**Kick-off: spraying hexacopter for steep vineyards**

Our customers are single growers and spraying contractors. Where a tractor can't climb, they carry knapsack sprayers. They need a battery-powered hexacopter that sprays the vines from above. We will build about 40 a year, each to order for one owner, who has to keep it flying alone in the season.

Targets:
- Take-off mass 40 kg, of which 15 kg is spray mix. Two people lift the empty 25 kg.
- 7 minutes' hover at 40 kg, and full thrust of at least 1.75 times that weight, for gusts.
- At least 2 litres a minute in all, from outlets spread over 1 m or more across the flight path. They take standard spray tips with the 15 mm flange of ISO 8169.
- Take-off from tracks 2.25 m wide. Empty, it stands on a 15° cross slope. Only the landing gear comes within 50 mm of the ground.
- It travels standing on a pickup bed, under a cover, in a space 1.4 m wide and 0.65 m high, with its plumbing connected.
- A hard landing with a full tank, 2 g on one side only and still sliding (friction 0.5), bends nothing.
- Shoots catch the spray outlets: 20 N sideways on each.
- Rain, dust, sun, and copper and sulphur fungicides.
- Batteries are changed in the field without tools. One control on the aircraft makes every drive dead.
- The owner can replace a bent arm with hand tools.

Parts and assembly should cost under €12,000 an aircraft, and all tooling together under €15,000. Processes and suppliers are open.

The designer's answer:

**What 40 kg asks of six rotors**

Each rotor carries 40 × 9.81 / 6 = 65 N in hover. With 610 mm (24 in) propellers the ideal power is T^1.5/√(2ρA) = 0.63 kW a rotor. At an assumed 54 % overall that makes 7 kW for the aircraft. Seven minutes take 817 Wh, so I fit two 12-cell packs of 11 Ah, 977 Wh together. A 22 in propeller would need 9 % more power and leave almost no reserve. A 28 in one, with the same 90 mm between tips, spans 2.3 m and is too wide for the track. With the rotors 700 mm from the centre, 24 in gives 2.01 m.

I estimate 130 N a rotor at 6,300 rpm against 4,470 in hover. The motor gives 75 A × 9.55 / 170 = 4.2 N m at its peak, which is what that speed takes. Hover takes 4.2 × (4470/6300)² = 2.1 N m, against 2.4 rated. At 44.4 V hover draws 158 A. Half the voltage would double that through every plug and hinge.

**Spray from the arms**

A boom under the tank would stand partly outside the downwash, since no rotor blows on its middle. Instead four nozzles hang from the arms, 77 mm inboard of the rotor axes. The outer two are 1.25 m apart. Tips of 0.6 l/min at 3 bar pass 2.4 l/min. The bought pump gives 3.5 l/min at 5 bar, which is 29 W of hydraulic work from a 45 W motor.

**Folding with the nozzles on**

The hinges stand 365 mm over the ground and the rotors 503 mm further out, so arms that fold down would strike the ground. Folded up, they would stand over 0.86 m high. They therefore swing level, round the hub, each on an upright 8 mm pin. Folded, the motor pods lie in a circle of 1.19 m and the antennas set the height at 564 mm.

Full thrust puts 130 × 0.503 = 65 N m across the pin. The fork's ears are 33 mm apart between centres, so each takes 2 kN, or 35 MPa on the pin's bearing face. No thrust passes through the latch. The latch holds the rotor's 4.2 N m and, when a shoot catches the nozzle, another 20 × 0.426 = 8.5 N m. Together that is about 1.1 kN at its hook. A thumb opens it with 2 to 4 N, and it locks the arm both spread and folded.

**A hub that carries bending**

The top plate is 3 mm thick and the bottom one, for the legs' sake, 6 mm. They stand 40 mm apart with the forks between them. The arm's moment becomes a push and a pull of about 1.5 kN, 13 MPa over a fork's width in the thinner plate. Alone, the 6 mm plate would see about 300 MPa there, above the yield of 6061.

Arm tubes are 30 × 2 in 6061. At the sleeve's mouth they see 130 × 455 / 1155 = 51 MPa. Carbon tubes would save 0.6 kg over six arms, but the mass budget holds without them, so the cost aim decides for aluminium in tubes and plates.

**Liquid below, batteries above**

The tank hangs centrally under the hub, so emptying it hardly shifts the balance. It is rotationally moulded in HDPE with a 4 mm wall. Blow moulding would take most of the tooling money for 40 tanks a year. Five screws hold it, in inserts melted into closed pockets, so none pierces the wetted wall. The manifold is stainless 316, because copper sprays pit aluminium.

The packs sit on top, under a vacuum-formed ASA dome with four thumb screws. The antennas' ground discs overhang the dome, so both masts, and the compass post, tilt outward by 45° after a thumb screw is loosened. Plugs and straps open by hand.

**Landing on one skid**

At 2 g one skid takes 785 N, 392 N a leg, with 196 N of friction. The worst slide is sideways, where friction adds to the bending from the splay. Without help from the braces the leg would see (196 × 272 + 392 × 72) / 275 = 296 MPa at its socket. 6061 yields at about 276; 7075 holds to about 500, so legs and skids are 7075, 16 × 2. Cross braces stop the splayed legs from spreading.

**Processes for 40 a year**

Plates and walls are cut from sheet. The bottom plate is counterbored from below, so that dampers, board standoffs and grommets sit in 3 mm. Forks, sleeves, latches, pods and blade hubs are milled; seats, knuckles and caps are turned. Tubes are sawn and drilled. Tees and nozzle brackets are printed in PA12, which needs no tool and allows hollow, tapered shapes. Only tank and dome need moulds. Motors, blades, controllers, pump, packs and avionics are bought.

**Leads through a moving hinge**

Supply and signal leads run inside the arms. The outermost passes 17.7 mm from the hinge pin, so a fold pulls about 30 mm of it. Three loose turns in the tube store about 40 mm. Hoses stay outside, where folding only slackens them. The panel's button opens the enable loops of both packs.

**Building and repairing it**

Forks go on the bottom plate, then tank and legs under it. Arms slide into the forks and their pins are pressed in from above. The walls and then the top plate close the hub, and the plate's corners lap 3 mm over the pins. Holes in it still reach the screws of legs and tank. Three clamp screws and a set screw free a bent arm tube once its leads are unplugged and its nozzle, if it has one, is taken off. The motor pod is bonded to the tube, so the spare is a tube with its pod.

**Check against the brief**

- Mass: to be weighed. The pieces add up to an estimated 23.5 kg, which leaves 1.5 kg for harness and hoses.
- Payload: met by estimate. With wings 60 mm shorter the tank would hold about 14 litres, 1 kg short with a watery mix. They reach out under the left and right arms, clear of hub, braces and hoses, and the added length holds 2 × 60 × 173 × 88 mm = 1.8 litres. That makes 15.8, only 5 % over, so the volume has to be worked out from the model before the mould is ordered, and measured on the first tank.
- Hover: 7 minutes on 84 % of the charge, to be tested.
- Thrust: 780 N against 392 N, 2.0 times, to be tested. Motor torque has no reserve beyond that.
- Flow: met, 2.4 l/min. Spread: met, 1.25 m. The middle gap is twice the outer ones, so evenness is to be tested.
- Tips: met, ISO 8169 flange.
- Span: met, 2.01 m.
- Cross slope: met. Even with the centre of mass at the top plate it tips at about 27°.
- Ground clearance: about 60 mm under the pressure hose, to be tested as it hangs.
- Stowed size: met by the rigid parts, 1.19 m and 0.56 m. The slack hoses must be tucked in.
- Hard landing: legs and skids hold; the printed tees, and the bottom plate around the leg sockets, are to be tested. A 3 mm plate wouldn't pass: even if the braces halve the 196 × 339 + 392 × 90 = 102 N m, it would see 51,000 / (2 × 48) = 530 MPa beside a 32 mm socket. At 6 mm, for 0.84 kg more, it sees 51,000 / (2 × 192) = 133 MPa. Without the braces' help it would see 266 MPa, barely under the yield. Their real share, and the bending it puts on the braces themselves, must be worked out before the trial.
- Snagged nozzle: the stalk sees 53 MPa of its 276 and the latch's neck about 120 of 500; the bracket's grip is to be tested.
- Weather and fungicides: seals, hoses and the anodised faces of hinges and propeller hubs are to be tested. As copper pits aluminium, hinges, hubs, mast fittings and tank posts are anodised like the plates. A film of 15 µm closes a bore by 0.015 mm, so running and clamping bores are cut that much larger. Press seats and threads are plugged in the bath and keep their size; pins and screws cover them.
- Battery change: no tools, met. Dead control: met.
- Arm change: to be tried with hand tools.
- Cost: not costed. Before release, parts and assembly need quotes against the €12,000, and all tooling against the €15,000. Aluminium tubes and plates, the rotationally moulded tank, the formed dome and the printed brackets serve it.

Trade-offs I accept: the arms fold in a set order, in two rounds of 45°, because each must pass the next. Changing a hinge pin means drawing its fork out of the hub. The tank has no baffles, and its liquid sits about 11 mm off centre. Whether the autopilot steadies a half-full tank is open; if it can't, the tank needs baffles. Not accepted, and still open: a failed rotor means a forced landing, which could hit someone. So the autopilot is set to land level and give up heading: it idles the opposite rotor, and the other four carry 40 × 9.81 / 4 = 98 N each, of their 130 N. This has to be proved with a full tank. Each of the four motors then gives 4.2 × 98 / 130 = 3.2 N m, above the 2.4 rated, so its heating on the way down has to be calculated first. Empty, at 25 kg, the same share of the charge lasts about 14 minutes.

**Unproved with a rotor out**

Two trials hold up the release: the landing with a rotor out, and the hard landing on one skid.

design.py (build123d, millimetres) builds the pieces and their assembly, and ends with product, the parts list, where each made piece names the folder of its shop programs. Its other words: bodies: what moves as one, the first standing still; joins: how the copies of a body hold; joints: a tree, each at 0 in the pose drawn; stops: copies that meet at the end of a range; springs: their two ends; cables: drawn only; order: each copy with the way it comes from, and how far; show: about six seconds of the product at work; yearly: how many are made in a year; spec: the ratings, loads, sizes and flows of such a product; drives: what moves each axis; tools: tool points with their payload; balances: it walks, flies, swims or balances. Part 1 of 4:

FILE: design.py
"""Vineyard spraying hexacopter: six folding arms, four drop nozzles, 40 kg loaded."""

import functools
import math

from build123d import *


# ---------------------------------------------------------------- layout
ARM_Z = 365  # arm axes over the floor; heights on the hub and the arms count from here
ROTOR_R = 700
ARM_ANGLES = (0, 60, 120, 180, 240, 300)
BLADE_PHASES = (50, -10, 10, 130, 30, -30)  # where each propeller stands, from +x
NOZZLE_ARMS = (0, 3, 4, 5)
SHEET = 3
GLUE_GAP, PRINT_GAP = 0.1, 0.2  # on the radius of bonded tubes, in cut and in printed seats
LEAD_IN, SMALL_LEAD_IN = 0.5, 0.3
PITCH = {3: 0.5, 4: 0.7, 5: 0.8, 6: 1.0, 8: 1.25}
CLEAR = {3: 3.4, 4: 4.5}
G18, G14 = (9.73, 0.907), (13.16, 1.337)  # ISO 228 pipe threads G1/8 and G1/4: diameter, pitch
G18_CORE, G14_CORE = 8.8, 11.8
RUNNING_PLAY = 0.05  # on the diameter of a hole that turns on a bought pin; all sizes hold after anodising
TAPPING_PILOT, TAPPING_CLEAR = 2.7, 4  # thread-forming screws of 3.5 in printed pieces
CLINCH_HOLE = 4.2  # M3 self-clinching nuts and standoffs

# ---------------------------------------------------------------- hub
HUB_FLAT, HUB_CORNER, HUB_GAP = 176, 196, 40  # the corners of both plates lap over the ends of the hinge pins and shut them in
FLOOR, CEILING = -HUB_GAP / 2, HUB_GAP / 2
FLOOR_T = 6  # the bottom plate takes the bending of the legs
UNDERSIDE, DECK = FLOOR - FLOOR_T, CEILING + SHEET
FLOOR_SEAT, SEAT_CUT_D, GROMMET_CUT_D = FLOOR - SHEET, 7, 20  # counterbores from below leave a sheet's thickness for dampers, standoffs and grommets
WALL_IN, WALL_LENGTH, WALL_HOLE = 170, 152.2, 6.5
WALL_ANGLES, PANEL_ANGLE = (30, 90, 150, 210, 330), 270
TAB_AT, TAB_W, TAB_PLAY = 38, 12, 0.3
SPACER_D, SPACER_THREAD = 8, 10
SPACERS = [(sx * x, sy * y) for x, y in ((86, 50), (48, 142)) for sx in (1, -1) for sy in (1, -1)]
GROMMETS, GROMMET_HOLE, SMALL_GROMMET_HOLE = [(-52, -118), (0, -138)], 14, 8.5  # the leads' plugs pass these holes
LEG_ACCESS_D, TANK_ACCESS_D = 8, 12  # a driver reaches the screws of legs and tank through the top plate
PANEL_Z, BUTTON_HOLE, LIGHT_X, LIGHT_W, SERVICE_X, SERVICE_HOLE = 2, 16.2, 39, 25, 63, 12.2

# ---------------------------------------------------------------- dome and batteries
DOME_R, DOME_CENTRE_Z, DOME_WALL, DOME_RIM_R, DOME_BLEND = 161, 23, 1.8, 167, 3
DOME_SCREW_R, DOME_EAR_R, DOME_SCREW_ANGLES = 175, 7, (48, 132, 228, 312)
SEAL_FREE, SEAL_T, SEAL_W = 2, 1.3, 6  # soft closed-cell foam, free and squeezed
HATCH_Y, HATCH_W, HATCH_L, HATCH_R = -9, 136, 240, 20  # opening in the top plate, over the boards and the autopilot
DECK_W, DECK_L, DECK_R, DECK_SCREWS = 162, 247, 24, [(x, y) for x in (75, -75) for y in (-108, -9, 90)]  # its cover carries the batteries
PACK_W, PACK_L, PACK_H, PAD_T = 64, 207, 91, 3
STRAP_Y, STRAP_W, STRAP_T, STRAP_SLOT = 52, 25, 1.5, 3
SOCKETS, SOCKET_W, SOCKET_L, SOCKET_SCREW_Y, SOCKET_POLE = [(25, 133), (-25, 133)], 36, 17, 13, 9  # on the side away from the compass

# ---------------------------------------------------------------- masts: x points away from the dome
MAST_X, MAST_Y, MAST_D, MAST_WALL = 164, 75, 8, 1.5
MAST_EAR_L, MAST_EAR_W, MAST_EAR_X = 48, 30, 193
FOOT_X0, FOOT_X1, FOOT_W, FOOT_T, FOOT_SCREWS = -9, 22, 20, 4, [(16, 5.5), (16, -5.5)]
CLEVIS_L, CLEVIS_W, CLEVIS_H, CLEVIS_SLOT, CLEVIS_R = 14, 16, 19.5, 6.2, 6
TILT_Z, TILT_PIN_D, TILT_ANGLE = 8, 3, 45  # both masts and the compass tilt outward, so that the dome lifts off
TILT_PIN_HOLE = TILT_PIN_D - 0.02  # press seat of the m6 pin
LOCK_Z, LOCK_SEAT_D, LOCK_SEAT, THUMB_SCREW_L = 15, 3.2, 2, 8  # a thumb screw's tip stands in the knuckle and presses it against the far cheek
TANG_L, TANG_T, TANG_HUB_R = 12, 6, 3.6  # the knuckle's flat end
KNUCKLE_D, KNUCKLE_Z, KNUCKLE_SEAT_Z, KNUCKLE_TOP = 14, 20, 22, 34
MAST_L, HEAD_D, HEAD_FLANGE_D, HEAD_L, HEAD_SEAT = 130, 12, 54, 24, 20
DISC_D, ANTENNA_D, ANTENNA_H, ANTENNA_SCREW_R = 78, 58, 17, 22
COAX_X, COAX_HOLE, COAX_PLUG_D, COAX_PLUG_L = 14, 9.5, 8, 14  # SMA plug under the antenna
COMPASS_Y, COMPASS_EAR_W, COMPASS_EAR_L, COMPASS_FOOT_W, COMPASS_SCREWS = -180, 34, 18, 32, [(0, 12), (0, -12)]
COMPASS_LEAD_X, COMPASS_LEAD_Z = 18.5, 11  # where its lead enters the panel
COMPASS_SOCKET_D, COMPASS_ROD_D, COMPASS_ROD_L = 10, 5, 68
HOLDER_H, HOLDER_SEAT, HOLDER_D, COMPASS_D, COMPASS_H = 13, 9, 32, 50, 9

# ---------------------------------------------------------------- fold hinge: x counts from the hub's corner, y points the way the arm folds
FOLD_R, FOLD_PIN_D, FOLD_PIN_L, FOLD_ANGLE, EAR_R = 192, 8, HUB_GAP, 90, 8  # the arm swings level, about an upright pin
FORK_BACK, FORK_NOSE, FORK_W, FORK_SLOT, FORK_NOSE_R = -47, 13, 38, 26, 4
FOLD_PIN = FOLD_PIN_X, FOLD_PIN_Y = FORK_NOSE - EAR_R, FORK_W / 2 - EAR_R
FORK_WALL, CHEEK_Y, CHEEK_R = FOLD_PIN_X - EAR_R, -15.2, 4.2  # the slot's floor stops the arm at both ends; a cheek joins the ears on one side
FORK_THROAT_X, FORK_THROAT_W, FORK_THROAT_R = -18, 19, 6
FORK_WINDOW_X, FORK_WINDOW_L, FORK_WINDOW_H, FORK_WINDOW_R = -28, 16, 26, 5.5
FORK_SCREWS = [(x, y) for x in (-42, -11) for y in (14, -14)]
FORK_THREAD = 10
RIDGE_X, RIDGE_Y0, RIDGE_Y1, RIDGE_TOP, LATCH_NOTCH_X, LATCH_NOTCH_W = -6, -7.5, 5.5, 23.3, -14, 17
WIRE_WAY_D, WIRE_WAY_Y, LEAD_SEAL_SQUEEZE, CABLE_BUSH_WALL, CABLE_BUSH_L = 16, -3.5, 0.8, 1.5, 20
ARM_LEADS = [(4.2, 3.2, -2), (4.2, -3.2, -2), (2.5, 0, 4)]  # diameter, y and z of plus, minus and signal in the way
SLACK_R, SLACK_PITCH, SLACK_TURNS, SLACK_X = 8, 80, 3, 110  # their loose twist in the tube gives 39 mm; a full fold takes 31
TONGUE_H, TONGUE_Y, TONGUE_EDGE_R, TONGUE_HUB_R, SHOULDER_X = 25.8, -13.5, 5, 9, 14
SLEEVE_D, SLEEVE_END, SLEEVE_SEAT_X, COUNTERSINK_D = 34, 53, 18, 6.8
RIB_W, RIB_TOP, KEEL_W, RIB_BOTTOM = 10, 18, 12, -24
SLEEVE_BOLTS, SLEEVE_BOLT_Z, COUNTERBORE_D = (30, 39, 48), -19.5, 6  # three screws draw the slit keel shut on the tube
SLIT_W, SLIT_X, CLOCK_X, CLOCK_HOLE = 2, 23, 38, 3.1  # a set screw's tip clocks the tube
LATCH_X, LATCH_Z, LATCH_PIN_D, LATCH_PIN_L, LUG_R, LUG_BLEND, LATCH_HUB_R = 18, 22, 4, 24, 4, 8.5, 3.7
FOLD_PIN_HOLE, LATCH_PIN_HOLE = FOLD_PIN_D - 0.02, LATCH_PIN_D - 0.02  # press seats of the m6 pins
LATCH_W, LATCH_SLOT, LATCH_TIP_X, LATCH_TIP_T, LATCH_SWING, HOOK_DEPTH = 14, 14.4, 51, 3, 25, 3
HOOK_PLAY, LATCH_NECK, LATCH_NAPE_X, LATCH_BELLY, LATCH_THROAT_R = 0.1, 4, 15, (32, 26.5), 3.2
SPRING_X, SPRING_D, SPRING_WIRE, SPRING_SEAT_D, SPRING_Z0, SPRING_Z1 = 27, 7.5, 0.7, 8, 16.5, 27.5
SPRING_FREE, SPRING_COILS = 15.5, 4  # 7.5 N fitted: the paddle starts at 2 N and is down at 4
TUBE_D, TUBE_WALL = 30, 2

# ---------------------------------------------------------------- motor pod and motor: x counts from the rotor axis
POD_D, POD_BOTTOM, POD_CHAMFER, FLANGE_D, FLANGE_Z, POD_TOP = 62, -17, 2, 80, 11, 21
POD_NECK_X, POD_NECK_W, POD_NECK_BLEND, POD_SEAT_X, POD_BOLT_X = -40, 40, 6.5, -10, -30
POD_LUG_AT, POD_LUG_R, POD_LUG_ANGLES, ESC_SCREW_Z = 37, 7, (60, 300), (6, -9)
ROOM_D, ROOM_X, ROOM_FLOOR, ROOM_CORNER, POD_WAY_D = 57, -8, -14.5, 6.5, 24
DRAIN_X, DRAIN_D = -4, 2.5
PILOT_D, PILOT_DEPTH = 60, 2
BASE_SCREW_R, BASE_SCREW_ANGLES = 35.5, (60, 120, 240, 300)
BASE_TOP, BASE_SPIGOT_Z, TOWER_D, TOWER_TOP, STATOR_SEAT_D = 26, 19.5, 28, 47, 34
PHASE_R, PHASE_ANGLES, PHASE_HOLE = 22, (-15, 0, 15), 4.5
LOOP_X, LOOP_R, LOOP_Z = 9, 13, (2.7, 6.1, 9.5)  # the phase leads lie in a loop, so that they are plugged in with the motor lifted
STATOR_D, STATOR_Z0, STATOR_Z1, STATOR_SLOTS, COIL_OVER = 67, 30, 46, 24, 3
MAGNETS, AIR_GAP, IRON_D = 28, 0.5, 72.6
MOTOR_D, RING_Z0, BELL_TOP, BELL_WEB, BELL_CHAMFER = 76, 27, 53, 3, 2
SEAM_Z, SEAM_W, SEAM_DEPTH = 46, 1, 0.4
VENTS, VENT_R, VENT_W, VENT_SWEEP = 6, 28.5, 7, 30
SHAFT_D, SHAFT_HEAD_D, SHAFT_HEAD_H, SHAFT_COLLAR_D, SHAFT_COLLAR_H, SHAFT_PLAY = 10, 12, 2, 14, 1.5, 0.1
BELL_HUB_D, BELL_HUB_Z, SPIGOT_PLAY = 25, TOWER_TOP + SHAFT_PLAY, 0.1
PROP_SCREW_R, PROP_SCREW_ANGLES = 9, (45, 135, 225, 315)

# ---------------------------------------------------------------- propeller
PROP_D, PROP_PITCH = 610, 254  # 24 x 10 inches
SEAT_D, SEAT_DISC, SEAT_NECK_D, SEAT_H, SEAT_PILOT_D, SEAT_PILOT_H = 46, 3, 26, 4.5, 10, 2
PIVOT_R, CLAMP_L, CLAMP_W, BLADE_HUB_T, POST_D = 26, 76, 26, 6.5, 24
ROOT_W, ROOT_T, ROOT_L, ROOT_BORE, WAVE_GAP, BUSH_D, BUSH_BORE = 23, 6, 24, 8.2, 0.7, 8, 5.2
BLADE_HUB_Z = BELL_TOP + SEAT_H
ROOT_Z = BLADE_HUB_Z + BLADE_HUB_T
CLAMP_Z = ROOT_Z + ROOT_T + WAVE_GAP
BLADE_FOLD = 180 - math.degrees(math.asin((ROOT_W + POST_D) / 2 / PIVOT_R))
BLADE_LAND = 0.4  # height of the leading and trailing edges
# radius, leading edge, trailing edge, thickness, share of the full twist, share of the aerofoil
BLADE_ROWS = [(50, 11.5, -11.5, 6, 0, 0), (62, 13, -14, 5.6, 0.2, 0.3), (78, 16, -22, 4.8, 0.6, 0.8), (98, 20, -31, 4.4, 0.9, 1), (122, 22, -35, 4.2, 1, 1), (150, 22, -35, 4, 1, 1),
              (180, 21, -33, 3.6, 1, 1), (210, 19, -30, 3.2, 1, 1), (240, 17, -26, 2.8, 1, 1), (268, 13, -22, 2.3, 1, 1), (290, 8, -17, 1.8, 1, 1), (PROP_D / 2, -1, -12, 1.2, 1, 1)]

# ---------------------------------------------------------------- landing gear: heights from the floor
SKID_X, SKID_Z, SKID_L, LEG_Y, LEG_SPLAY = 193, 13, 450, 105, 15.5
LEG_D, LEG_WALL, BRACE_D, BRACE_WALL, BRACE_Z = 16, 2, 12, 2, 182.5
SKID_SLEEVE_D, SKID_SLEEVE_L, BRACE_PAD_D, BRACE_PAD_X0, BRACE_PAD_X1 = 26, 85, 20, 18, 104
SKID_SLEEVE_BORE = LEG_D - 1  # stretched on, so that a leg frame can be drawn off the skids
FITTING_D, SPRING_PIN_D = 20, 3  # outside of sockets and tees
LEG_HEAD_D, LEG_HEAD_T, LEG_SOCKET_L, LEG_SEAT, LEG_PIN_AT = 32, 14, 70, 20, 50
LEG_SCREWS, LEG_THREAD = [(x, y) for x in (7, -7) for y in (7, -7)], 8
SKID_TEE_L, SKID_TEE_H, SKID_TEE_SEAT, SKID_PIN_Y = 40, 42, 11, 14
BRACE_TEE_L, BRACE_TEE_D, BRACE_TEE_REACH, BRACE_TEE_SEAT = 26, 17, 26, 11
SIN_SPLAY, COS_SPLAY = math.sin(math.radians(LEG_SPLAY)), math.cos(math.radians(LEG_SPLAY))
LEG_SPAN = (ARM_Z + UNDERSIDE - SKID_Z) / COS_SPLAY  # along the leg, from the hub to the skid's axis
LEG_TOP_X = SKID_X - LEG_SPAN * SIN_SPLAY
LEG_L = LEG_SPAN - LEG_SEAT - SKID_TEE_SEAT
BRACE_AT = (ARM_Z + UNDERSIDE - BRACE_Z) / COS_SPLAY
BRACE_X = LEG_TOP_X + BRACE_AT * SIN_SPLAY
SENSOR_AT, SENSOR_W, SENSOR_L, SENSOR_H, SENSOR_X, SENSOR_Y, SENSOR_Z, SENSOR_PLATE, SENSOR_SCREW_X = 197, 44, 26, 27, -18, -35, 27, 4, 16
PINCH_L, PINCH_W, PINCH_IN, PINCH_OUT, PINCH_SLIT, PINCH_R, PINCH_Y = 32, 34, -15, 19, 1, 1.5, 12  # the two halves of the sensor's clamp on the leg

# ---------------------------------------------------------------- tank and plumbing: heights from the floor
TANK_WALL, TANK_EDGE, TANK_CHINE, TANK_TOP, TANK_BOTTOM = 4, 13, 16, 323, 182.5
TANK_DISH_R, TANK_RISE = 600, 10  # beyond the braces the bottom runs on straight at this angle
# height, half width and half length of the body, the same of the wings; the tail is as long as the nose
TANK_ROWS = [(170, 135, 278, 265, 94), (340, 87, 262, 230, 88)]
TANK_END_R, WING_R, TANK_COVE, NOSE_TOP, NOSE_ROUND = 70, 20, 6, 299, 35
NOTCH_Z, NOTCH_HALF, NOTCH_LEAN, NOTCH_R, NOTCH_EDGE = 287, 50, 40, 9, 16
BEAD_X, BEAD_Y0, BEAD_Y1, BEAD_R, BEAD_H = 52, -45, 165, 16, 4  # two beads stiffen the roof
NECK_D, NECK_PITCH, NECK_L, NECK_BORE, NECK_HOLE, NECK_CHAMFER, BOSS_EDGE, BOSS_BLEND = 60, 3, 13, 37, 42, 2, 5.5, 4
FILLER_Y, FILLER_SEAT, SUMP_SEAT = 217, TANK_TOP, 173  # the necks are spin-welded to the roof, where the folded arms pass over the cap, and to the sump's boss
FILLER_Z, SUMP_Z = FILLER_SEAT + NECK_L, SUMP_SEAT - NECK_L
CAP_D, CAP_DEPTH, CAP_RELIEF, CAP_TOP, OUTLET_FLOOR, VENT_D = 70, 14, 5, 3, 15, 6.5
FLUTES, FLUTE_D, FLUTE_DEPTH, FLUTE_FOOT = 12, 12, 2, 6  # finger grips round both caps
GASKET_D, GASKET_FREE, GASKET_T = 54, 3, 2  # closed-cell EPDM foam, free and squeezed
OUTLET_Y, LEVEL_Y, LEVEL_THREAD, STRAINER_D = -8, 13, 8, 18
PROBE_D, PROBE_L = 6, 28  # the level sensor's prism stands over the strainer's slots and falls dry before the pump draws air
TANK_SCREWS, TANK_POST_H = [(x, y) for x in (125, -125) for y in (60, -35)] + [(0, 152)], 15
TANK_HOLE, PUMP_HOLE = 8.5, 7  # wide holes under washers take up the scatter of the tank's shrinkage
TANK_WASHER_D, TANK_WASHER_T, PUMP_WASHER_D, PUMP_WASHER_T, WASHER_BORE = 15, 2, 10, 1, 5.3  # DIN 7349 and ISO 7089, M5
# Headed inserts are melted into closed, moulded pockets, 0.4 under their knurl. Each holds about 1 kN; a hanger takes 130 N at 2 g
INSERT_D, INSERT_HEAD_D, INSERT_PROUD, INSERT_DEPTH, POCKET_DEPTH = 7.6, 12, 1, 12, 13.5
PUMP_Y, PUMP_AXIS_H, PUMP_FOOT_T, PUMP_PORT_X, PUMP_PORT_Y, PUMP_PORT_H = -212, 25, 6, 21, -45, 18
PUMP_SCREWS = [(x, y) for x in (35, -35) for y in (18, -18)]
MANIFOLD_W, MANIFOLD_T, MANIFOLD_TOP, MANIFOLD_BOTTOM, MANIFOLD_TOE, MANIFOLD_KNEE = 46, 20, 8, -33, 22, -24
MANIFOLD_SHOULDER, MANIFOLD_LUG_IN, MANIFOLD_LUG_OUT, MANIFOLD_PORT_X, MANIFOLD_PORT_Z = -9, 7, 17, 13, -18
MANIFOLD_PORT_THREAD, MANIFOLD_PORT_DEPTH, GALLERY_D, GALLERY_Y, METER_L = 8, 15, 5, -2, 42

# ---------------------------------------------------------------- nozzles: x counts from the stalk
NOZZLE_R, NOZZLE_Z = 623, -192
SADDLE_X0, SADDLE_X1, SADDLE_TOP, SADDLE_W, BRACKET_BOTTOM, BRACKET_TOE = -12, 13, 10, 50, -87, 23
BLOCK_X1, BLOCK_BOTTOM, BLOCK_TOP, BLOCK_SLIT = 35, -35, 18.5, 1
BLOCK_SCREWS = [(x, y) for x in (18.5, 29.5) for y in (20, -20)]
STALK_D, STALK_WALL, STALK_TOP = 10, 1, -47
BODY_D, BODY_TOP, BODY_COLLAR_D, BODY_COLLAR_Z, BODY_SEAT = 28, 17, 17, 24, 6.5
BODY_KNEE, BODY_BOTTOM, BODY_WAIST_D = -7, -14, 22
PORT_FLAT, BOLT_FLAT, BODY_BOLT_Z = 11, 12.5, 12.5
NOSE_THREAD, NOSE_PITCH, NOSE_END, NOSE_RELIEF, NOSE_BORE, NOSE_BORE_Z, NOSE_WAY = 18, 1.5, -24, 3, 10.5, -11, 6
TIP_FLANGE_D, TIP_FLANGE_T, STRAINER_FLANGE_T = 15, 2, 1.5  # ISO 8169 nozzle flange
CONE_TOP, CONE_TOP_D, CONE_THREAD, CONE_LIP, CONE_D, CONE_BOTTOM, CONE_RIM, CONE_WALL = -15, 23, 10, 2, 67, -50, 1, 2
TIP_SEAT = NOSE_END - STRAINER_FLANGE_T - TIP_FLANGE_T

# ---------------------------------------------------------------- boards and avionics
VOLTS, STANDOFF_L = 44.4, 8
BOARD_Z = FLOOR_SEAT + STANDOFF_L
POWER_AT, POWER_W, POWER_L, POWER_T, POWER_HOLES = (0, 86), 92, 88, 2.0, [(x, y) for x in (12.5, -12.5) for y in (-21, 38)]
POWER_OUT_Y, POWER_AUX, POWER_SENSE = (-16, 30, 7), [(0, 7), (0, -3.5), (0, -14)], (0, -36)  # outlets of the far, side and near arms; of converter and regulators
TERMINALS = [(x + pole * math.copysign(SOCKET_POLE, x), -35) for x, _ in SOCKETS for pole in (-1, 1)]  # plus (inward) and minus of each pack, in line with its socket
TERMINAL_W, TERMINAL_H, TERMINAL_THREAD, LUG_T, LUG_L, PACK_LEAD_D = 13, 13.5, 10, 2, 30, 8.5
TERMINAL_PINS, TERMINAL_PIN_HOLE = [(2.54 * i, 2.54 * j) for i in range(-2, 3) for j in range(-2, 3)], 1.7
SPRAY_AT, SPRAY_W, SPRAY_L, SPRAY_T, SPRAY_HOLES = (0, -86), 72, 52, 1.6, [(x, y) for x in (31, -31) for y in (21, -21)]
SPRAY_IN, SPRAY_LINK, SPRAY_PUMP, SPRAY_FLOW, SPRAY_LEVEL = (-20, 18), (13, 20), (-20, -18), (8, -18), (20, -18)
BOARD_HOLE, BOARD_CORNER = 3.2, 3
TRAY_W, TRAY_L, DAMPER_H, DAMPERS = 84, 68, 15, [(x, y) for x in (34, -34) for y in (26, -26)]
TRAY_Z = FLOOR + DAMPER_H
RECEIVER_AT, CONVERTER_AT, RADIO_AT, REMOTE_AT = (94, 0), (-94, 0), (-76, -76), (76, -76)
REGULATORS = [(60, -44), (-60, -44)]
WHIP_L, WHIP_LEAN, STUB_L, AERIAL_OUT = 140, 13, 60, 12

UP, DOWN = (Align.CENTER, Align.CENTER, Align.MIN), (Align.CENTER, Align.CENTER, Align.MAX)


# ================================================================ features
def polar(r, angle):
    return r * math.cos(math.radians(angle)), r * math.sin(math.radians(angle))


def tangent(point, centre, r, side):
    """Where a line from the point touches the circle; side 1 turns left about the centre."""
    dx, dy = point[0] - centre[0], point[1] - centre[1]
    x, y = polar(r, math.degrees(math.atan2(dy, dx) + side * math.acos(r / math.hypot(dx, dy))))
    return centre[0] + x, centre[1] + y


def facing(point, way):
    """A place whose z points along way."""
    return Plane(origin=point, z_dir=way).location


def outline(points, plane=Plane.XZ):
    """A closed sketch through the points; on XZ it is the half section of a turned piece."""
    with BuildSketch(plane) as sketch:
        Polygon(*points, align=None)
    return sketch.sketch


def post(d, z0, z1, mode=Mode.ADD):
    with Locations((0, 0, min(z0, z1))):
        Cylinder(d / 2, abs(z1 - z0), align=UP, mode=mode)


def bore(d, z0, z1):
    post(d, z0, z1, Mode.SUBTRACT)


def block(x0, x1, y0, y1, z0, z1, mode=Mode.ADD):
    with Locations(((x0 + x1) / 2, (y0 + y1) / 2, (z0 + z1) / 2)):
        Box(abs(x1 - x0), abs(y1 - y0), abs(z1 - z0), mode=mode)


def lead_in(d, size=LEAD_IN):
    Cone(d / 2, d / 2 + size, size, align=DOWN, mode=Mode.SUBTRACT)


def drilled_depth(d, depth):
    return depth + 2 * PITCH[d]


def tapped_hole(d, depth):
    bore(d, 0, -depth)
    bore(d - PITCH[d], 0, -drilled_depth(d, depth))


def make_tube(d, wall, length):
    with BuildPart() as tube:
        with BuildSketch():
            Circle(d / 2)
            Circle(d / 2 - wall, mode=Mode.SUBTRACT)
        extrude(amount=length)
    return tube.part


# ================================================================ hub
def on_arms(points):
    """Points given from a corner of the hub, on all six arms."""
    return [tuple(Vector(FOLD_R + x, y).rotate(Axis.Z, a))[:2] for a in ARM_ANGLES for x, y in points]


def on_boards():
    return [(at[0] + x, at[1] + y) for at, holes in ((POWER_AT, POWER_HOLES), (SPRAY_AT, SPRAY_HOLES)) for x, y in holes]


def on_legs():
    return [(sx * LEG_TOP_X + x, sy * LEG_Y + y) for sy in (-1, 1) for sx in (1, -1) for x, y in LEG_SCREWS]


def foot_screw_points():
    return [(s * (MAST_X + x), MAST_Y + y) for s in (1, -1) for x, y in FOOT_SCREWS] + [(y, COMPASS_Y - x) for x, y in COMPASS_SCREWS]


def clinch_points():
    return [polar(DOME_SCREW_R, a) for a in DOME_SCREW_ANGLES] + foot_screw_points() + DECK_SCREWS


def socket_screw_points():
    return [(x, y + s * SOCKET_SCREW_Y) for x, y in SOCKETS for s in (1, -1)]


def plate_blank():
    """What both hub plates share: outline, slots for the walls, holes for forks and spacers."""
    with BuildSketch() as blank:
        RegularPolygon(HUB_FLAT, 6, major_radius=False)
        RegularPolygon(HUB_CORNER, 6, major_radius=False, rotation=30, mode=Mode.INTERSECT)
        with PolarLocations(WALL_IN + SHEET / 2, 6, 30):
            with Locations((0, TAB_AT), (0, -TAB_AT)):
                Rectangle(SHEET + TAB_PLAY, TAB_W + TAB_PLAY, mode=Mode.SUBTRACT)
        with Locations(*on_arms(FORK_SCREWS), *SPACERS):
            Circle(CLEAR[4] / 2, mode=Mode.SUBTRACT)
    return blank.sketch


def make_bottom_plate():
    with BuildPart() as plate:
        extrude(plate_blank(), amount=FLOOR_T)
        for d, points in ((SEAT_CUT_D, DAMPERS + on_boards()), (GROMMET_CUT_D, GROMMETS)):
            with Locations(*points):
                bore(d, 0, FLOOR_T - SHEET)
        for d, points in ((CLEAR[3], DAMPERS), (CLEAR[4], on_legs()), (TANK_HOLE, TANK_SCREWS), (CLINCH_HOLE, on_boards()), (GROMMET_HOLE, GROMMETS)):
            with Locations(*points):
                Hole(d / 2)
    return plate.part


def make_top_plate():
    with BuildPart() as plate:
        with BuildSketch():
            add(plate_blank())
            with Locations(*[(s * (MAST_EAR_X - MAST_EAR_L / 2), MAST_Y) for s in (1, -1)]):
                RectangleRounded(MAST_EAR_L, MAST_EAR_W, 5)
            with Locations((0, COMPASS_Y)):
                RectangleRounded(COMPASS_EAR_W, COMPASS_EAR_L, 4)
            with PolarLocations(FOLD_R + LATCH_NOTCH_X, 6):
                Rectangle(FORK_NOSE - LATCH_NOTCH_X, LATCH_NOTCH_W, align=(Align.MIN, Align.CENTER), mode=Mode.SUBTRACT)
            with Locations((0, HATCH_Y)):
                RectangleRounded(HATCH_W, HATCH_L, HATCH_R, mode=Mode.SUBTRACT)
            with Locations(*SOCKETS):
                Rectangle(SOCKET_W + 0.4, SOCKET_L + 0.4, mode=Mode.SUBTRACT)
        extrude(amount=SHEET)
        for d, points in ((CLINCH_HOLE, clinch_points()), (CLEAR[3], socket_screw_points()), (LEG_ACCESS_D, on_legs()), (TANK_ACCESS_D, TANK_SCREWS)):
            with Locations(*points):
                Hole(d / 2)
    return plate.part


def wall_blank():
    with BuildSketch() as blank:
        Rectangle(WALL_LENGTH, HUB_GAP - TAB_PLAY)
        with Locations((TAB_AT, 0), (-TAB_AT, 0)):
            Rectangle(TAB_W, HUB_GAP + 2 * SHEET - TAB_PLAY)
    return blank.sketch


def make_side_wall():
    with BuildPart() as wall:
        extrude(wall_blank(), amount=SHEET)
        Hole(WALL_HOLE / 2)
    return wall.part


def make_panel():
    with BuildPart() as panel:
        with BuildSketch():
            add(wall_blank())
            with Locations((0, PANEL_Z)):
                Circle(BUTTON_HOLE / 2, mode=Mode.SUBTRACT)
            with Locations((LIGHT_X, PANEL_Z)):
                Rectangle(LIGHT_W + 0.4, LIGHT_W + 0.4, mode=Mode.SUBTRACT)
            with Locations((SERVICE_X, PANEL_Z)):
                Circle(SERVICE_HOLE / 2, mode=Mode.SUBTRACT)
            with Locations((COMPASS_LEAD_X, COMPASS_LEAD_Z)):
                Circle(SMALL_GROMMET_HOLE / 2, mode=Mode.SUBTRACT)
        extrude(amount=SHEET)
    return panel.part


def make_plate_spacer():
    with BuildPart() as spacer:
        Cylinder(SPACER_D / 2, HUB_GAP, align=UP)
        chamfer(spacer.edges().filter_by(GeomType.CIRCLE), LEAD_IN)
        with Locations(facing((0, 0, HUB_GAP), (0, 0, 1)), facing((0, 0, 0), (0, 0, -1))):
            tapped_hole(4, SPACER_THREAD)
    return spacer.part


def make_autopilot_tray():
    with BuildPart() as tray:
        with BuildSketch():
            RectangleRounded(TRAY_W, TRAY_L, 8)
        extrude(amount=SHEET)
        with Locations(*DAMPERS):
            Hole(CLEAR[3] / 2)
    return tray.part


def make_board(width, length, thickness, holes):
    with BuildPart() as board:
        with BuildSketch():
            RectangleRounded(width, length, BOARD_CORNER)
        extrude(amount=thickness)
        with Locations(*holes):
            Hole(BOARD_HOLE / 2)
    return board.part


def make_power_board():
    with BuildPart() as board:
        add(make_board(POWER_W, POWER_L, POWER_T, POWER_HOLES))
        with Locations(*TERMINALS):
            with Locations(*TERMINAL_PINS):
                Hole(TERMINAL_PIN_HOLE / 2)
    return board.part


def make_spray_board():
    return make_board(SPRAY_W, SPRAY_L, SPRAY_T, SPRAY_HOLES)


# ================================================================ dome and batteries
def dome_rim():
    with BuildSketch() as rim:
        Circle(DOME_RIM_R)
        for angle in DOME_SCREW_ANGLES:
            with Locations(polar(DOME_SCREW_R - DOME_EAR_R, angle)):
                SlotCenterToCenter(2 * DOME_EAR_R, 2 * DOME_EAR_R, rotation=angle)
        fillet([v for v in rim.vertices() if abs(math.hypot(v.X, v.Y) - DOME_RIM_R) < 0.01 and abs(v.Y) > 1], 5.5)
        with Locations(*[polar(DOME_SCREW_R, a) for a in DOME_SCREW_ANGLES]):
            Circle(CLEAR[3] / 2, mode=Mode.SUBTRACT)
    return rim.sketch


def dome_form(skin, reach):
    """Half section of the dome's former, grown by skin, on a plate of that reach. z = 0 is the flange's underside."""
    with BuildSketch(Plane.XZ) as form:
        with Locations((0, DOME_CENTRE_Z - DECK - SEAL_T)):
            Circle(DOME_R - DOME_WALL + skin)
        Rectangle(2 * reach, 2 * DOME_R, align=(Align.CENTER, Align.MIN), mode=Mode.INTERSECT)
        with Locations((0, skin)):
            Rectangle(2 * reach, 10 + skin, align=(Align.CENTER, Align.MAX))
        fillet([v for v in form.vertices() if abs(v.Y - skin) < 0.01 and abs(v.X) < DOME_R + 1], DOME_BLEND + DOME_WALL - skin)
        Rectangle(reach, 4 * DOME_R, align=(Align.MIN, Align.CENTER), mode=Mode.INTERSECT)
    return form.sketch


def make_dome():
    with BuildPart() as dome:
        revolve(dome_form(DOME_WALL, DOME_R + 30), Axis.Z)
        revolve(dome_form(0, DOME_R + 40), Axis.Z, mode=Mode.SUBTRACT)
        extrude(dome_rim(), amount=DOME_R + 10, both=True, mode=Mode.INTERSECT)
    return dome.part


def make_dome_seal():
    with BuildPart() as seal:
        extrude(dome_rim(), amount=SEAL_FREE)
        Hole(DOME_RIM_R - SEAL_W)
    return seal.part


def make_battery_deck():
    with BuildPart() as deck:
        with BuildSketch():
            with Locations((0, HATCH_Y)):
                RectangleRounded(DECK_W, DECK_L, DECK_R)
            with GridLocations(2 * PACK_W + STRAP_T, 2 * STRAP_Y, 2, 2):
                SlotCenterToCenter(STRAP_W + 1, STRAP_SLOT, rotation=90, mode=Mode.SUBTRACT)
        extrude(amount=SHEET)
        with Locations(*DECK_SCREWS):
            Hole(CLEAR[3] / 2)
    return deck.part


def make_battery_pad():
    with BuildPart() as pad:
        with BuildSketch():
            RectangleRounded(2 * PACK_W - 2, PACK_L - 6, 6)
        extrude(amount=PAD_T)
    return pad.part


# ================================================================ masts
def foot_plan():
    with BuildSketch() as plan:
        with Locations(((FOOT_X0 + FOOT_X1) / 2, 0)):
            RectangleRounded(FOOT_X1 - FOOT_X0, FOOT_W, 4)
    return plan.sketch


def compass_foot_plan():
    with BuildSketch() as plan:
        RectangleRounded(CLEVIS_L, COMPASS_FOOT_W, 4)
    return plan.sketch


def clevis_side():
    with BuildSketch(Plane.XZ) as side:
        Rectangle(CLEVIS_L, CLEVIS_H, align=(Align.CENTER, Align.MIN))
        fillet(side.vertices().group_by(Axis.Y)[-1], CLEVIS_R)
    return side.sketch


def make_foot(plan, screws):
    with BuildPart() as foot:
        extrude(plan, amount=FOOT_T)
        extrude(clevis_side(), amount=CLEVIS_W / 2, both=True)
        block(-CLEVIS_L, CLEVIS_L, -CLEVIS_SLOT / 2, CLEVIS_SLOT / 2, FOOT_T, KNUCKLE_Z, Mode.SUBTRACT)
        with Locations(facing((0, -CLEVIS_W / 2, TILT_Z), (0, -1, 0))):
            bore(TILT_PIN_HOLE, 0, -CLEVIS_W)
        with Locations(facing((0, 0, LOCK_Z), (0, -1, 0))):
            bore(3, 0, CLEVIS_W / 2)
        with Locations(*screws):
            Hole(CLEAR[3] / 2)
    return foot.part


def make_mast_foot():
    return make_foot(foot_plan(), FOOT_SCREWS)


def make_compass_foot():
    return make_foot(compass_foot_plan(), COMPASS_SCREWS)


TANG_TOE_Z = TILT_Z + TANG_L / 2 * math.tan(math.radians(TILT_ANGLE)) - (TILT_Z - FOOT_T) / math.cos(math.radians(TILT_ANGLE))
MAST_KNUCKLE = [(KNUCKLE_D / 2, KNUCKLE_Z), (KNUCKLE_D / 2, KNUCKLE_TOP - 1), (KNUCKLE_D / 2 - 1, KNUCKLE_TOP)]
COMPASS_KNUCKLE = [(KNUCKLE_D / 2, KNUCKLE_Z), (KNUCKLE_D / 2, KNUCKLE_Z + 1), (COMPASS_SOCKET_D / 2, KNUCKLE_Z + 3), (COMPASS_SOCKET_D / 2, KNUCKLE_TOP - LEAD_IN), (COMPASS_SOCKET_D / 2 - LEAD_IN, KNUCKLE_TOP)]


def tang_side():
    """The heel stands on the foot when the mast is upright, the toe when it is tilted."""
    pin, heel, toe = (0, TILT_Z), (-TANG_L / 2, FOOT_T), (TANG_L / 2, TANG_TOE_Z)
    with BuildSketch(Plane.XZ) as side:
        Polygon((-TANG_L / 2, KNUCKLE_Z), heel, tangent(heel, pin, TANG_HUB_R, 1), tangent(toe, pin, TANG_HUB_R, -1), toe, (TANG_L / 2, KNUCKLE_Z), align=None)
        with Locations(pin):
            Circle(TANG_HUB_R)
    return side.sketch


def make_knuckle(profile, seat_d):
    with BuildPart() as knuckle:
        revolve(outline([(0, KNUCKLE_Z), *profile, (0, KNUCKLE_TOP)]), Axis.Z)
        extrude(tang_side(), amount=TANG_T / 2, both=True)
        with Locations((0, 0, KNUCKLE_TOP)):
            bore(seat_d, 0, KNUCKLE_SEAT_Z - KNUCKLE_TOP)
            lead_in(seat_d)
        with Locations(facing((0, 0, TILT_Z), (0, -1, 0))):
            Hole((TILT_PIN_D + RUNNING_PLAY) / 2)
        with Locations(facing((0, -TANG_T / 2, LOCK_Z), (0, -1, 0))):
            bore(LOCK_SEAT_D, 0, -LOCK_SEAT)
    return knuckle.part


def make_mast_knuckle():
    return make_knuckle(MAST_KNUCKLE, MAST_D + GLUE_GAP)


def make_compass_knuckle():
    return make_knuckle(COMPASS_KNUCKLE, COMPASS_ROD_D + GLUE_GAP)


def make_mast():
    return make_tube(MAST_D, MAST_WALL, MAST_L)


HEAD_PROFILE = [(HEAD_D / 2 - LEAD_IN, -HEAD_L), (HEAD_D / 2, LEAD_IN - HEAD_L), (HEAD_D / 2, -SHEET - 2), (HEAD_D / 2 + 2, -SHEET), (HEAD_FLANGE_D / 2, -SHEET), (HEAD_FLANGE_D / 2, 0)]


def make_mast_head():
    with BuildPart() as head:
        revolve(outline([(0, -HEAD_L), *HEAD_PROFILE, (0, 0)]), Axis.Z)
        with Locations((COAX_X, 0)):
            Hole(COAX_HOLE / 2)
        with Locations(facing((0, 0, -HEAD_L), (0, 0, -1))):
            bore(MAST_D + 2 * GLUE_GAP, 0, -HEAD_SEAT)
            lead_in(MAST_D + 2 * GLUE_GAP)
        with PolarLocations(ANTENNA_SCREW_R, 4, 45):
            Hole(CLEAR[3] / 2)
    return head.part


def make_ground_disc():
    with BuildPart() as disc:
        post(DISC_D, 0, SHEET)
        with Locations((COAX_X, 0)):
            Hole(COAX_HOLE / 2)
        with PolarLocations(ANTENNA_SCREW_R, 4, 45):
            Hole(CLEAR[3] / 2)
    return disc.part


COMPASS_HOLDER = [(3.5, 0), (4, LEAD_IN), (4, HOLDER_H - 5), (6, HOLDER_H - 3), (HOLDER_D / 2, HOLDER_H - 2), (HOLDER_D / 2, HOLDER_H)]


def make_compass_rod():
    with BuildPart() as rod:
        post(COMPASS_ROD_D, 0, COMPASS_ROD_L)
    return rod.part


def make_compass_holder():
    with BuildPart() as holder:
        revolve(outline([(0, 0), *COMPASS_HOLDER, (0, HOLDER_H)]), Axis.Z)
        bore(COMPASS_ROD_D + GLUE_GAP, 0, HOLDER_SEAT)
    return holder.part


# ================================================================ fold hinge and arm
SIDE = Plane.XZ
TUBE_SEAT_D, CLAMP_SEAT_D = TUBE_D + 2 * GLUE_GAP, TUBE_D + 0.05
ARM_TUBE_X = FOLD_R + SLEEVE_SEAT_X
ARM_TUBE_L = ROTOR_R + POD_SEAT_X - ARM_TUBE_X
LATCH_TIP_Z = LATCH_Z + (RIB_TOP - LATCH_Z + (LATCH_TIP_X - LATCH_X) * math.sin(math.radians(LATCH_SWING))) / math.cos(math.radians(LATCH_SWING))  # the tip meets the rib when pressed
HOOK_X = RIDGE_X - HOOK_PLAY  # with the arm spread, the hook drops behind the fork's ridge
RIDGE_END = FOLD_PIN_X + FOLD_PIN_Y - LATCH_W / 2 - HOOK_PLAY  # and with the arm folded, in front of it


def fork_plan():
    with BuildSketch() as plan:
        with Locations(((FORK_BACK + FORK_NOSE) / 2, 0)):
            Rectangle(FORK_NOSE - FORK_BACK, FORK_W)
        fillet(plan.vertices().sort_by_distance((FORK_NOSE, FORK_W / 2, 0))[0], EAR_R)
        with Locations((FORK_BACK, 0)):
            RectangleRounded(2 * (FORK_THROAT_X - FORK_BACK), FORK_THROAT_W, FORK_THROAT_R, mode=Mode.SUBTRACT)
    return plan.sketch


def fork_side():
    with BuildSketch(SIDE) as side:
        with Locations(((FORK_BACK + FORK_NOSE) / 2, 0)):
            Rectangle(FORK_NOSE - FORK_BACK, HUB_GAP)
        fillet(side.vertices().group_by(Axis.X)[-1], FORK_NOSE_R)
    return side.sketch


def fork_slot():
    """Open on the side that the arm folds to."""
    with BuildSketch(Plane.YZ.offset(FORK_WALL)) as slot:
        with Locations((CHEEK_Y, 0)):
            Rectangle(FORK_W, FORK_SLOT, align=(Align.MIN, Align.CENTER))
        fillet(slot.vertices().group_by(Axis.X)[0], CHEEK_R)
    return slot.sketch


def fork_window():
    with BuildSketch(SIDE) as window:
        with Locations((FORK_WINDOW_X, 0)):
            RectangleRounded(FORK_WINDOW_L, FORK_WINDOW_H, FORK_WINDOW_R)
    return window.sketch


def make_hinge_fork():
    with BuildPart() as fork:
        extrude(fork_plan(), amount=HUB_GAP / 2, both=True)
        extrude(fork_side(), amount=FORK_W, both=True, mode=Mode.INTERSECT)
        extrude(fork_slot(), amount=FORK_NOSE - FORK_WALL, mode=Mode.SUBTRACT)
        block(RIDGE_X, RIDGE_END, RIDGE_Y0, RIDGE_Y1, CEILING, RIDGE_TOP)
        extrude(fork_window(), amount=FORK_W, both=True, mode=Mode.SUBTRACT)
        with Locations((*FOLD_PIN, CEILING)):
            Hole(FOLD_PIN_HOLE / 2)
            lead_in(FOLD_PIN_HOLE)
        with Locations(facing((FORK_WALL, WIRE_WAY_Y, 0), (1, 0, 0))):
            bore(WIRE_WAY_D, 0, FORK_THROAT_X - FORK_THROAT_R - FORK_WALL)
            lead_in(WIRE_WAY_D)
        with Locations(*[facing((x, y, s * CEILING), (0, 0, s)) for x, y in FORK_SCREWS for s in (1, -1)]):
            tapped_hole(4, FORK_THREAD)
    return fork.part


def sleeve_section():
    """A round sleeve that runs out into a flat rib above and a keel below."""
    top, bottom = (RIB_W / 2, RIB_TOP), (KEEL_W / 2, RIB_BOTTOM)
    right = [bottom, tangent(bottom, (0, 0), SLEEVE_D / 2, 1), tangent(top, (0, 0), SLEEVE_D / 2, -1), top]
    with BuildSketch(Plane.YZ.offset(SHOULDER_X)) as section:
        Circle(SLEEVE_D / 2)
        Polygon(*right, *[(-y, z) for y, z in right[::-1]], align=None)
    return section.sketch


def sleeve_collar():
    """The sleeve's root, with the block that the latch's lugs are cut from."""
    with BuildSketch(Plane.YZ.offset(SHOULDER_X)) as collar:
        add(Plane.YZ.offset(SHOULDER_X).to_local_coords(sleeve_section()))
        Rectangle(LATCH_PIN_L, LATCH_Z + LUG_R, align=(Align.CENTER, Align.MIN))
        fillet([v for v in collar.vertices() if abs(abs(v.X) - LATCH_PIN_L / 2) < 0.01 and 0 < v.Y < RIB_TOP], LUG_BLEND)
    return collar.sketch


def tongue_plan():
    """Its butt lies on the slot's floor with the arm spread, its flank with the arm folded."""
    with BuildSketch() as plan:
        with Locations((FORK_WALL, TONGUE_Y)):
            Rectangle(SHOULDER_X - FORK_WALL, FORK_W / 2 - TONGUE_Y, align=(Align.MIN, Align.MIN))
        fillet(plan.vertices().sort_by_distance((FORK_WALL, FORK_W / 2, 0))[0], TONGUE_HUB_R)
    return plan.sketch


def tongue_section():
    with BuildSketch(Plane.YZ.offset(FORK_WALL)) as section:
        with Locations((TONGUE_Y, 0)):
            Rectangle(FORK_W / 2 - TONGUE_Y, TONGUE_H, align=(Align.MIN, Align.CENTER))
        fillet(section.vertices().group_by(Axis.X)[0], TONGUE_EDGE_R)
    return section.sketch


def make_hinge_sleeve():
    with BuildPart() as sleeve:
        extrude(tongue_plan(), amount=TONGUE_H / 2, both=True)
        extrude(tongue_section(), amount=SHOULDER_X - FORK_WALL, mode=Mode.INTERSECT)
        extrude(sleeve_section(), amount=SLEEVE_END - SHOULDER_X, dir=(1, 0, 0))
        extrude(sleeve_collar(), amount=2 * LUG_R, dir=(1, 0, 0))
        block(SHOULDER_X, SLEEVE_END, -LATCH_PIN_L, LATCH_PIN_L, LATCH_Z, LATCH_Z + LUG_R, Mode.SUBTRACT)
        with Locations(facing((LATCH_X, 0, LATCH_Z), (0, 1, 0))):
            post(2 * LUG_R, -LATCH_PIN_L / 2, LATCH_PIN_L / 2)
        block(SHOULDER_X, SLEEVE_END, -LATCH_SLOT / 2, LATCH_SLOT / 2, RIB_TOP, LATCH_Z + LUG_R, Mode.SUBTRACT)
        with Locations(facing((SLEEVE_END, 0, 0), (1, 0, 0))):
            bore(CLAMP_SEAT_D, 0, SLEEVE_SEAT_X - SLEEVE_END)
            lead_in(CLAMP_SEAT_D)
        with Locations(facing((0, WIRE_WAY_Y, 0), (1, 0, 0))):
            bore(WIRE_WAY_D, FORK_WALL, SLEEVE_END)
        with Locations((*FOLD_PIN, TONGUE_H / 2)):
            Hole((FOLD_PIN_D + RUNNING_PLAY) / 2)
            lead_in(FOLD_PIN_D + RUNNING_PLAY)
        with Locations(facing((LATCH_X, LATCH_PIN_L / 2, LATCH_Z), (0, 1, 0))):
            Hole(LATCH_PIN_HOLE / 2)
            lead_in(LATCH_PIN_HOLE, SMALL_LEAD_IN)
        with Locations((SPRING_X, 0)):
            bore(SPRING_SEAT_D, SPRING_Z0, RIB_TOP)
        with Locations((CLOCK_X, 0)):
            bore(3, 0, RIB_TOP)
        with BuildSketch():
            with Locations((SLEEVE_END, 0)):
                SlotOverall(2 * (SLEEVE_END - SLIT_X), SLIT_W)
        extrude(amount=RIB_BOTTOM, mode=Mode.SUBTRACT)
        with Locations(*[facing((x, 0, SLEEVE_BOLT_Z), (0, 1, 0)) for x in SLEEVE_BOLTS]):
            bore(COUNTERBORE_D, KEEL_W / 2, SLEEVE_D / 2)
            bore(CLEAR[3], 0, KEEL_W / 2)
            bore(3, 0, -SLEEVE_D / 2)
    return sleeve.part

def latch_side():
    pivot, hook_z, back_z = (LATCH_X, LATCH_Z), RIDGE_TOP - HOOK_DEPTH, RIDGE_TOP + LATCH_NECK
    with BuildSketch(SIDE) as side:
        Polygon((HOOK_X, RIDGE_TOP), (HOOK_X, hook_z), (HOOK_X - 3, hook_z), (HOOK_X - 6.5, RIDGE_TOP + 2), (HOOK_X - 4.5, back_z), (LATCH_NAPE_X, back_z), (LATCH_TIP_X, LATCH_TIP_Z + LATCH_TIP_T),
                (LATCH_TIP_X, LATCH_TIP_Z), LATCH_BELLY, tangent(LATCH_BELLY, pivot, LATCH_HUB_R, -1), (LATCH_X, RIDGE_TOP), align=None)
        with Locations(pivot):
            Circle(LATCH_HUB_R)
        fillet(side.vertices().sort_by_distance((LATCH_X - LATCH_HUB_R, RIDGE_TOP, 0))[0], LATCH_THROAT_R)
    return side.sketch


def make_latch_lever():
    with BuildPart() as lever:
        extrude(latch_side(), amount=LATCH_W / 2, both=True)
        with Locations(facing((LATCH_X, LATCH_W / 2, LATCH_Z), (0, 1, 0))):
            Hole((LATCH_PIN_D + RUNNING_PLAY) / 2)
            lead_in(LATCH_PIN_D + RUNNING_PLAY, SMALL_LEAD_IN)
        with Locations((SPRING_X, 0)):
            bore(SPRING_SEAT_D, LATCH_Z - LATCH_HUB_R, SPRING_Z1)
    return lever.part


def make_latch_spring():
    return make_tube(SPRING_D, SPRING_WIRE, SPRING_Z1 - SPRING_Z0)


def make_arm_tube():
    with BuildPart() as tube:
        add(make_tube(TUBE_D, TUBE_WALL, ARM_TUBE_L))
        with Locations(facing((0, 0, CLOCK_X - SLEEVE_SEAT_X), (1, 0, 0))):
            bore(CLOCK_HOLE, 0, TUBE_D)
        with Locations(facing((0, 0, ARM_TUBE_L + POD_BOLT_X - POD_SEAT_X), (0, 1, 0))):
            Hole(CLEAR[3] / 2)
    return tube.part


# ================================================================ motor pod and motor
def pod_plan(d):
    with BuildSketch() as plan:
        Circle(d / 2)
        Rectangle(-POD_NECK_X, POD_NECK_W, align=(Align.MAX, Align.CENTER))
        fillet([v for v in plan.vertices() if v.X < 0 and abs(math.hypot(v.X, v.Y) - d / 2) < 0.01 and abs(abs(v.Y) - POD_NECK_W / 2) < 0.01], POD_NECK_BLEND if d < FLANGE_D else POD_NECK_BLEND + 1)
    return plan.sketch


def flange_plan():
    with BuildSketch() as plan:
        add(pod_plan(FLANGE_D))
        with Locations(*[polar(POD_LUG_AT, a) for a in POD_LUG_ANGLES]):
            Circle(POD_LUG_R)
        fillet([v for v in plan.vertices() if any(abs(math.dist((v.X, v.Y), polar(POD_LUG_AT, a)) - POD_LUG_R) < 0.01 for a in POD_LUG_ANGLES) and abs(math.hypot(v.X, v.Y) - FLANGE_D / 2) < 0.01], POD_NECK_BLEND)
    return plan.sketch


def pod_room():
    with BuildSketch() as room:
        Circle(ROOM_D / 2)
        with Locations((ROOM_X, 0)):
            Rectangle(ROOM_D, ROOM_D, align=(Align.MIN, Align.CENTER), mode=Mode.INTERSECT)
        fillet([v for v in room.vertices() if abs(v.X - ROOM_X) < 0.01], ROOM_CORNER)
    return room.sketch


def make_motor_pod():
    with BuildPart() as pod:
        extrude(Pos(Z=POD_BOTTOM) * pod_plan(POD_D), amount=FLANGE_Z - POD_BOTTOM)
        extrude(Pos(Z=FLANGE_Z) * flange_plan(), amount=POD_TOP - FLANGE_Z)
        extrude(Pos(Z=ROOM_FLOOR) * pod_room(), amount=POD_TOP - ROOM_FLOOR, mode=Mode.SUBTRACT)
        chamfer(pod.faces().sort_by(Axis.Z)[0].edges(), POD_CHAMFER)
        with Locations((0, 0, POD_TOP)):
            bore(PILOT_D, 0, -PILOT_DEPTH)
            lead_in(PILOT_D)
        with Locations(facing((POD_NECK_X, 0, 0), (-1, 0, 0))):
            bore(TUBE_SEAT_D, 0, POD_NECK_X - POD_SEAT_X)
            bore(POD_WAY_D, 0, POD_NECK_X - ROOM_X)
            lead_in(TUBE_SEAT_D)
        with Locations(facing((POD_BOLT_X, 0, 0), (0, 1, 0))):
            bore(CLEAR[3], 0, POD_NECK_W)
            bore(3, 0, -POD_NECK_W)
        with Locations(*[polar(BASE_SCREW_R, a) for a in BASE_SCREW_ANGLES]):
            Hole(CLEAR[3] / 2)
        with Locations((DRAIN_X, 0)):
            bore(DRAIN_D, POD_BOTTOM, ROOM_FLOOR)
        with Locations(*[facing((POD_D / 2, 0, z), (1, 0, 0)) for z in ESC_SCREW_Z]):
            bore(CLEAR[3], 0, ROOM_D / 2 - POD_D / 2 - 1)
            lead_in(CLEAR[3], (COUNTERSINK_D - CLEAR[3]) / 2)
    return pod.part


def make_motor_stator():
    """The fixed half of the bought motor: base, bearing tower and laminations."""
    spigot = (PILOT_D - SPIGOT_PLAY) / 2
    with BuildPart() as stator:
        revolve(outline([(0, BASE_SPIGOT_Z), (spigot - LEAD_IN, BASE_SPIGOT_Z), (spigot, BASE_SPIGOT_Z + LEAD_IN), (spigot, POD_TOP), (FLANGE_D / 2, POD_TOP), (FLANGE_D / 2, BASE_TOP - 1), (FLANGE_D / 2 - 1, BASE_TOP),
                         (STATOR_SEAT_D / 2, BASE_TOP), (STATOR_SEAT_D / 2, STATOR_Z0), (TOWER_D / 2, STATOR_Z0), (TOWER_D / 2, TOWER_TOP), (0, TOWER_TOP)]), Axis.Z)
        with Locations(*[polar(BASE_SCREW_R, a) for a in BASE_SCREW_ANGLES]):
            Hole(3 / 2)
        with Locations(*[polar(PHASE_R, a) for a in PHASE_ANGLES]):
            Hole(PHASE_HOLE / 2)
        with BuildSketch(Plane.XY.offset(STATOR_Z0)):
            Circle(STATOR_D / 2)
            Circle(STATOR_D / 2 - 1.5, mode=Mode.SUBTRACT)
            with PolarLocations(STATOR_D / 2, STATOR_SLOTS, 180 / STATOR_SLOTS):
                Rectangle(5, 2, mode=Mode.SUBTRACT)
            with PolarLocations(26, STATOR_SLOTS):
                Rectangle(13, 2.6)
            Circle(20.5)
        extrude(amount=STATOR_Z1 - STATOR_Z0)
        Hole((SHAFT_D + RUNNING_PLAY) / 2)
    return stator.part


def make_windings():
    with BuildPart() as windings:
        with BuildSketch(Plane.YZ.offset(21)):
            with Locations((0, (STATOR_Z0 + STATOR_Z1) / 2)):
                RectangleRounded(5.3, STATOR_Z1 - STATOR_Z0 + 2 * COIL_OVER, 2.2)
                Rectangle(2.6, STATOR_Z1 - STATOR_Z0, mode=Mode.SUBTRACT)
        coil = extrude(amount=10.5, mode=Mode.PRIVATE)
        with PolarLocations(0, STATOR_SLOTS):
            add(coil)
        with Locations((0, 0, STATOR_Z0 - COIL_OVER + 0.8)):
            add(make_tube(44, 2.5, 1.6))  # the wires from coil to coil
    return windings.part


def make_motor_rotor():
    """The turning half of the bought motor: bell, magnet ring and shaft."""
    web, head, collar = BELL_TOP - BELL_WEB, (SHAFT_HEAD_D - SPIGOT_PLAY) / 2, BASE_SPIGOT_Z - SHAFT_PLAY
    with BuildPart() as rotor:
        revolve(outline([(0, BELL_HUB_Z), (BELL_HUB_D / 2, BELL_HUB_Z), (BELL_HUB_D / 2, web), (IRON_D / 2, web), (IRON_D / 2, RING_Z0), (MOTOR_D / 2, RING_Z0), (MOTOR_D / 2, BELL_TOP - BELL_CHAMFER),
                         (MOTOR_D / 2 - BELL_CHAMFER, BELL_TOP), (head, BELL_TOP), (head, BELL_TOP + SHAFT_HEAD_H - LEAD_IN), (head - LEAD_IN, BELL_TOP + SHAFT_HEAD_H), (0, BELL_TOP + SHAFT_HEAD_H)]), Axis.Z)
        with Locations((0, 0, SEAM_Z)):
            add(make_tube(MOTOR_D, SEAM_DEPTH, SEAM_W), mode=Mode.SUBTRACT)
        with BuildSketch(Plane.XY.offset(web)):
            with PolarLocations(0, VENTS):
                SlotArc(Edge.make_circle(VENT_R, start_angle=-VENT_SWEEP / 2, end_angle=VENT_SWEEP / 2), VENT_W)
        extrude(amount=BELL_WEB, mode=Mode.SUBTRACT)
        with Locations(*prop_screw_points()):
            Hole(3 / 2)
        with BuildSketch(Plane.XY.offset(STATOR_Z0)):
            with PolarLocations(STATOR_D / 2 + AIR_GAP, MAGNETS):
                Rectangle(2.5, 6.2, align=(Align.MIN, Align.CENTER))
        extrude(amount=STATOR_Z1 - STATOR_Z0)
        post(SHAFT_D, collar, BELL_HUB_Z)
        post(SHAFT_COLLAR_D, collar, collar - SHAFT_COLLAR_H)
    return rotor.part


ESC_X, ESC_TOP, ESC_BACK_X, ESC_HIGH, ESC_PHASE_X = 0, 0.5, 24, 11.5, 10


def make_speed_controller():
    with BuildPart() as esc:
        with BuildSketch(Plane.XY.offset(ROOM_FLOOR)):
            Circle(ROOM_D / 2 - 0.5)
            with Locations((ESC_X, 0)):
                Rectangle(ROOM_D, ROOM_D, align=(Align.MIN, Align.CENTER), mode=Mode.INTERSECT)
        extrude(amount=ESC_TOP - ROOM_FLOOR)  # power stage and control board, potted on a heat spreader
        with BuildSketch(Plane.XY.offset(ROOM_FLOOR)):
            Circle(ROOM_D / 2)
            with Locations((ESC_BACK_X, 0)):
                Rectangle(ROOM_D, 16, align=(Align.MIN, Align.CENTER), mode=Mode.INTERSECT)
        extrude(amount=ESC_HIGH - ROOM_FLOOR)  # the spreader's back, screwed to the pod's wall
        block(ESC_PHASE_X, ESC_PHASE_X + 7, -LOOP_R - 5, -LOOP_R + 3, ROOM_FLOOR, ESC_HIGH)  # sockets of the phase leads
        with Locations((5.5, 21), (5.5, -21)):
            post(10, ROOM_FLOOR, ESC_HIGH)  # capacitors
        with Locations(*[facing((ROOM_D / 2, 0, z), (1, 0, 0)) for z in ESC_SCREW_Z]):
            bore(3, 0, ESC_BACK_X - ROOM_D / 2)
    return esc.part


# ================================================================ propeller
def prop_screw_points():
    return [polar(PROP_SCREW_R, a) for a in PROP_SCREW_ANGLES]


SEAT_PROFILE = [(SEAT_D / 2, 0), (SEAT_D / 2, SEAT_DISC - 1), (SEAT_D / 2 - 1, SEAT_DISC), (SEAT_NECK_D / 2, SEAT_DISC), (SEAT_NECK_D / 2, SEAT_H),
                (SEAT_PILOT_D / 2 - 0.03, SEAT_H), (SEAT_PILOT_D / 2 - 0.03, SEAT_H + SEAT_PILOT_H - LEAD_IN), (SEAT_PILOT_D / 2 - 0.03 - LEAD_IN, SEAT_H + SEAT_PILOT_H)]


def make_propeller_seat():
    with BuildPart() as seat:
        revolve(outline([(0, 0), *SEAT_PROFILE, (0, SEAT_H + SEAT_PILOT_H)]), Axis.Z)
        bore(SHAFT_HEAD_D, 0, SHAFT_HEAD_H + 0.5)
        with Locations(*prop_screw_points()):
            Hole(CLEAR[3] / 2)
    return seat.part


def clamp_plan():
    with BuildSketch() as plan:
        SlotOverall(CLAMP_L, CLAMP_W)
    return plan.sketch
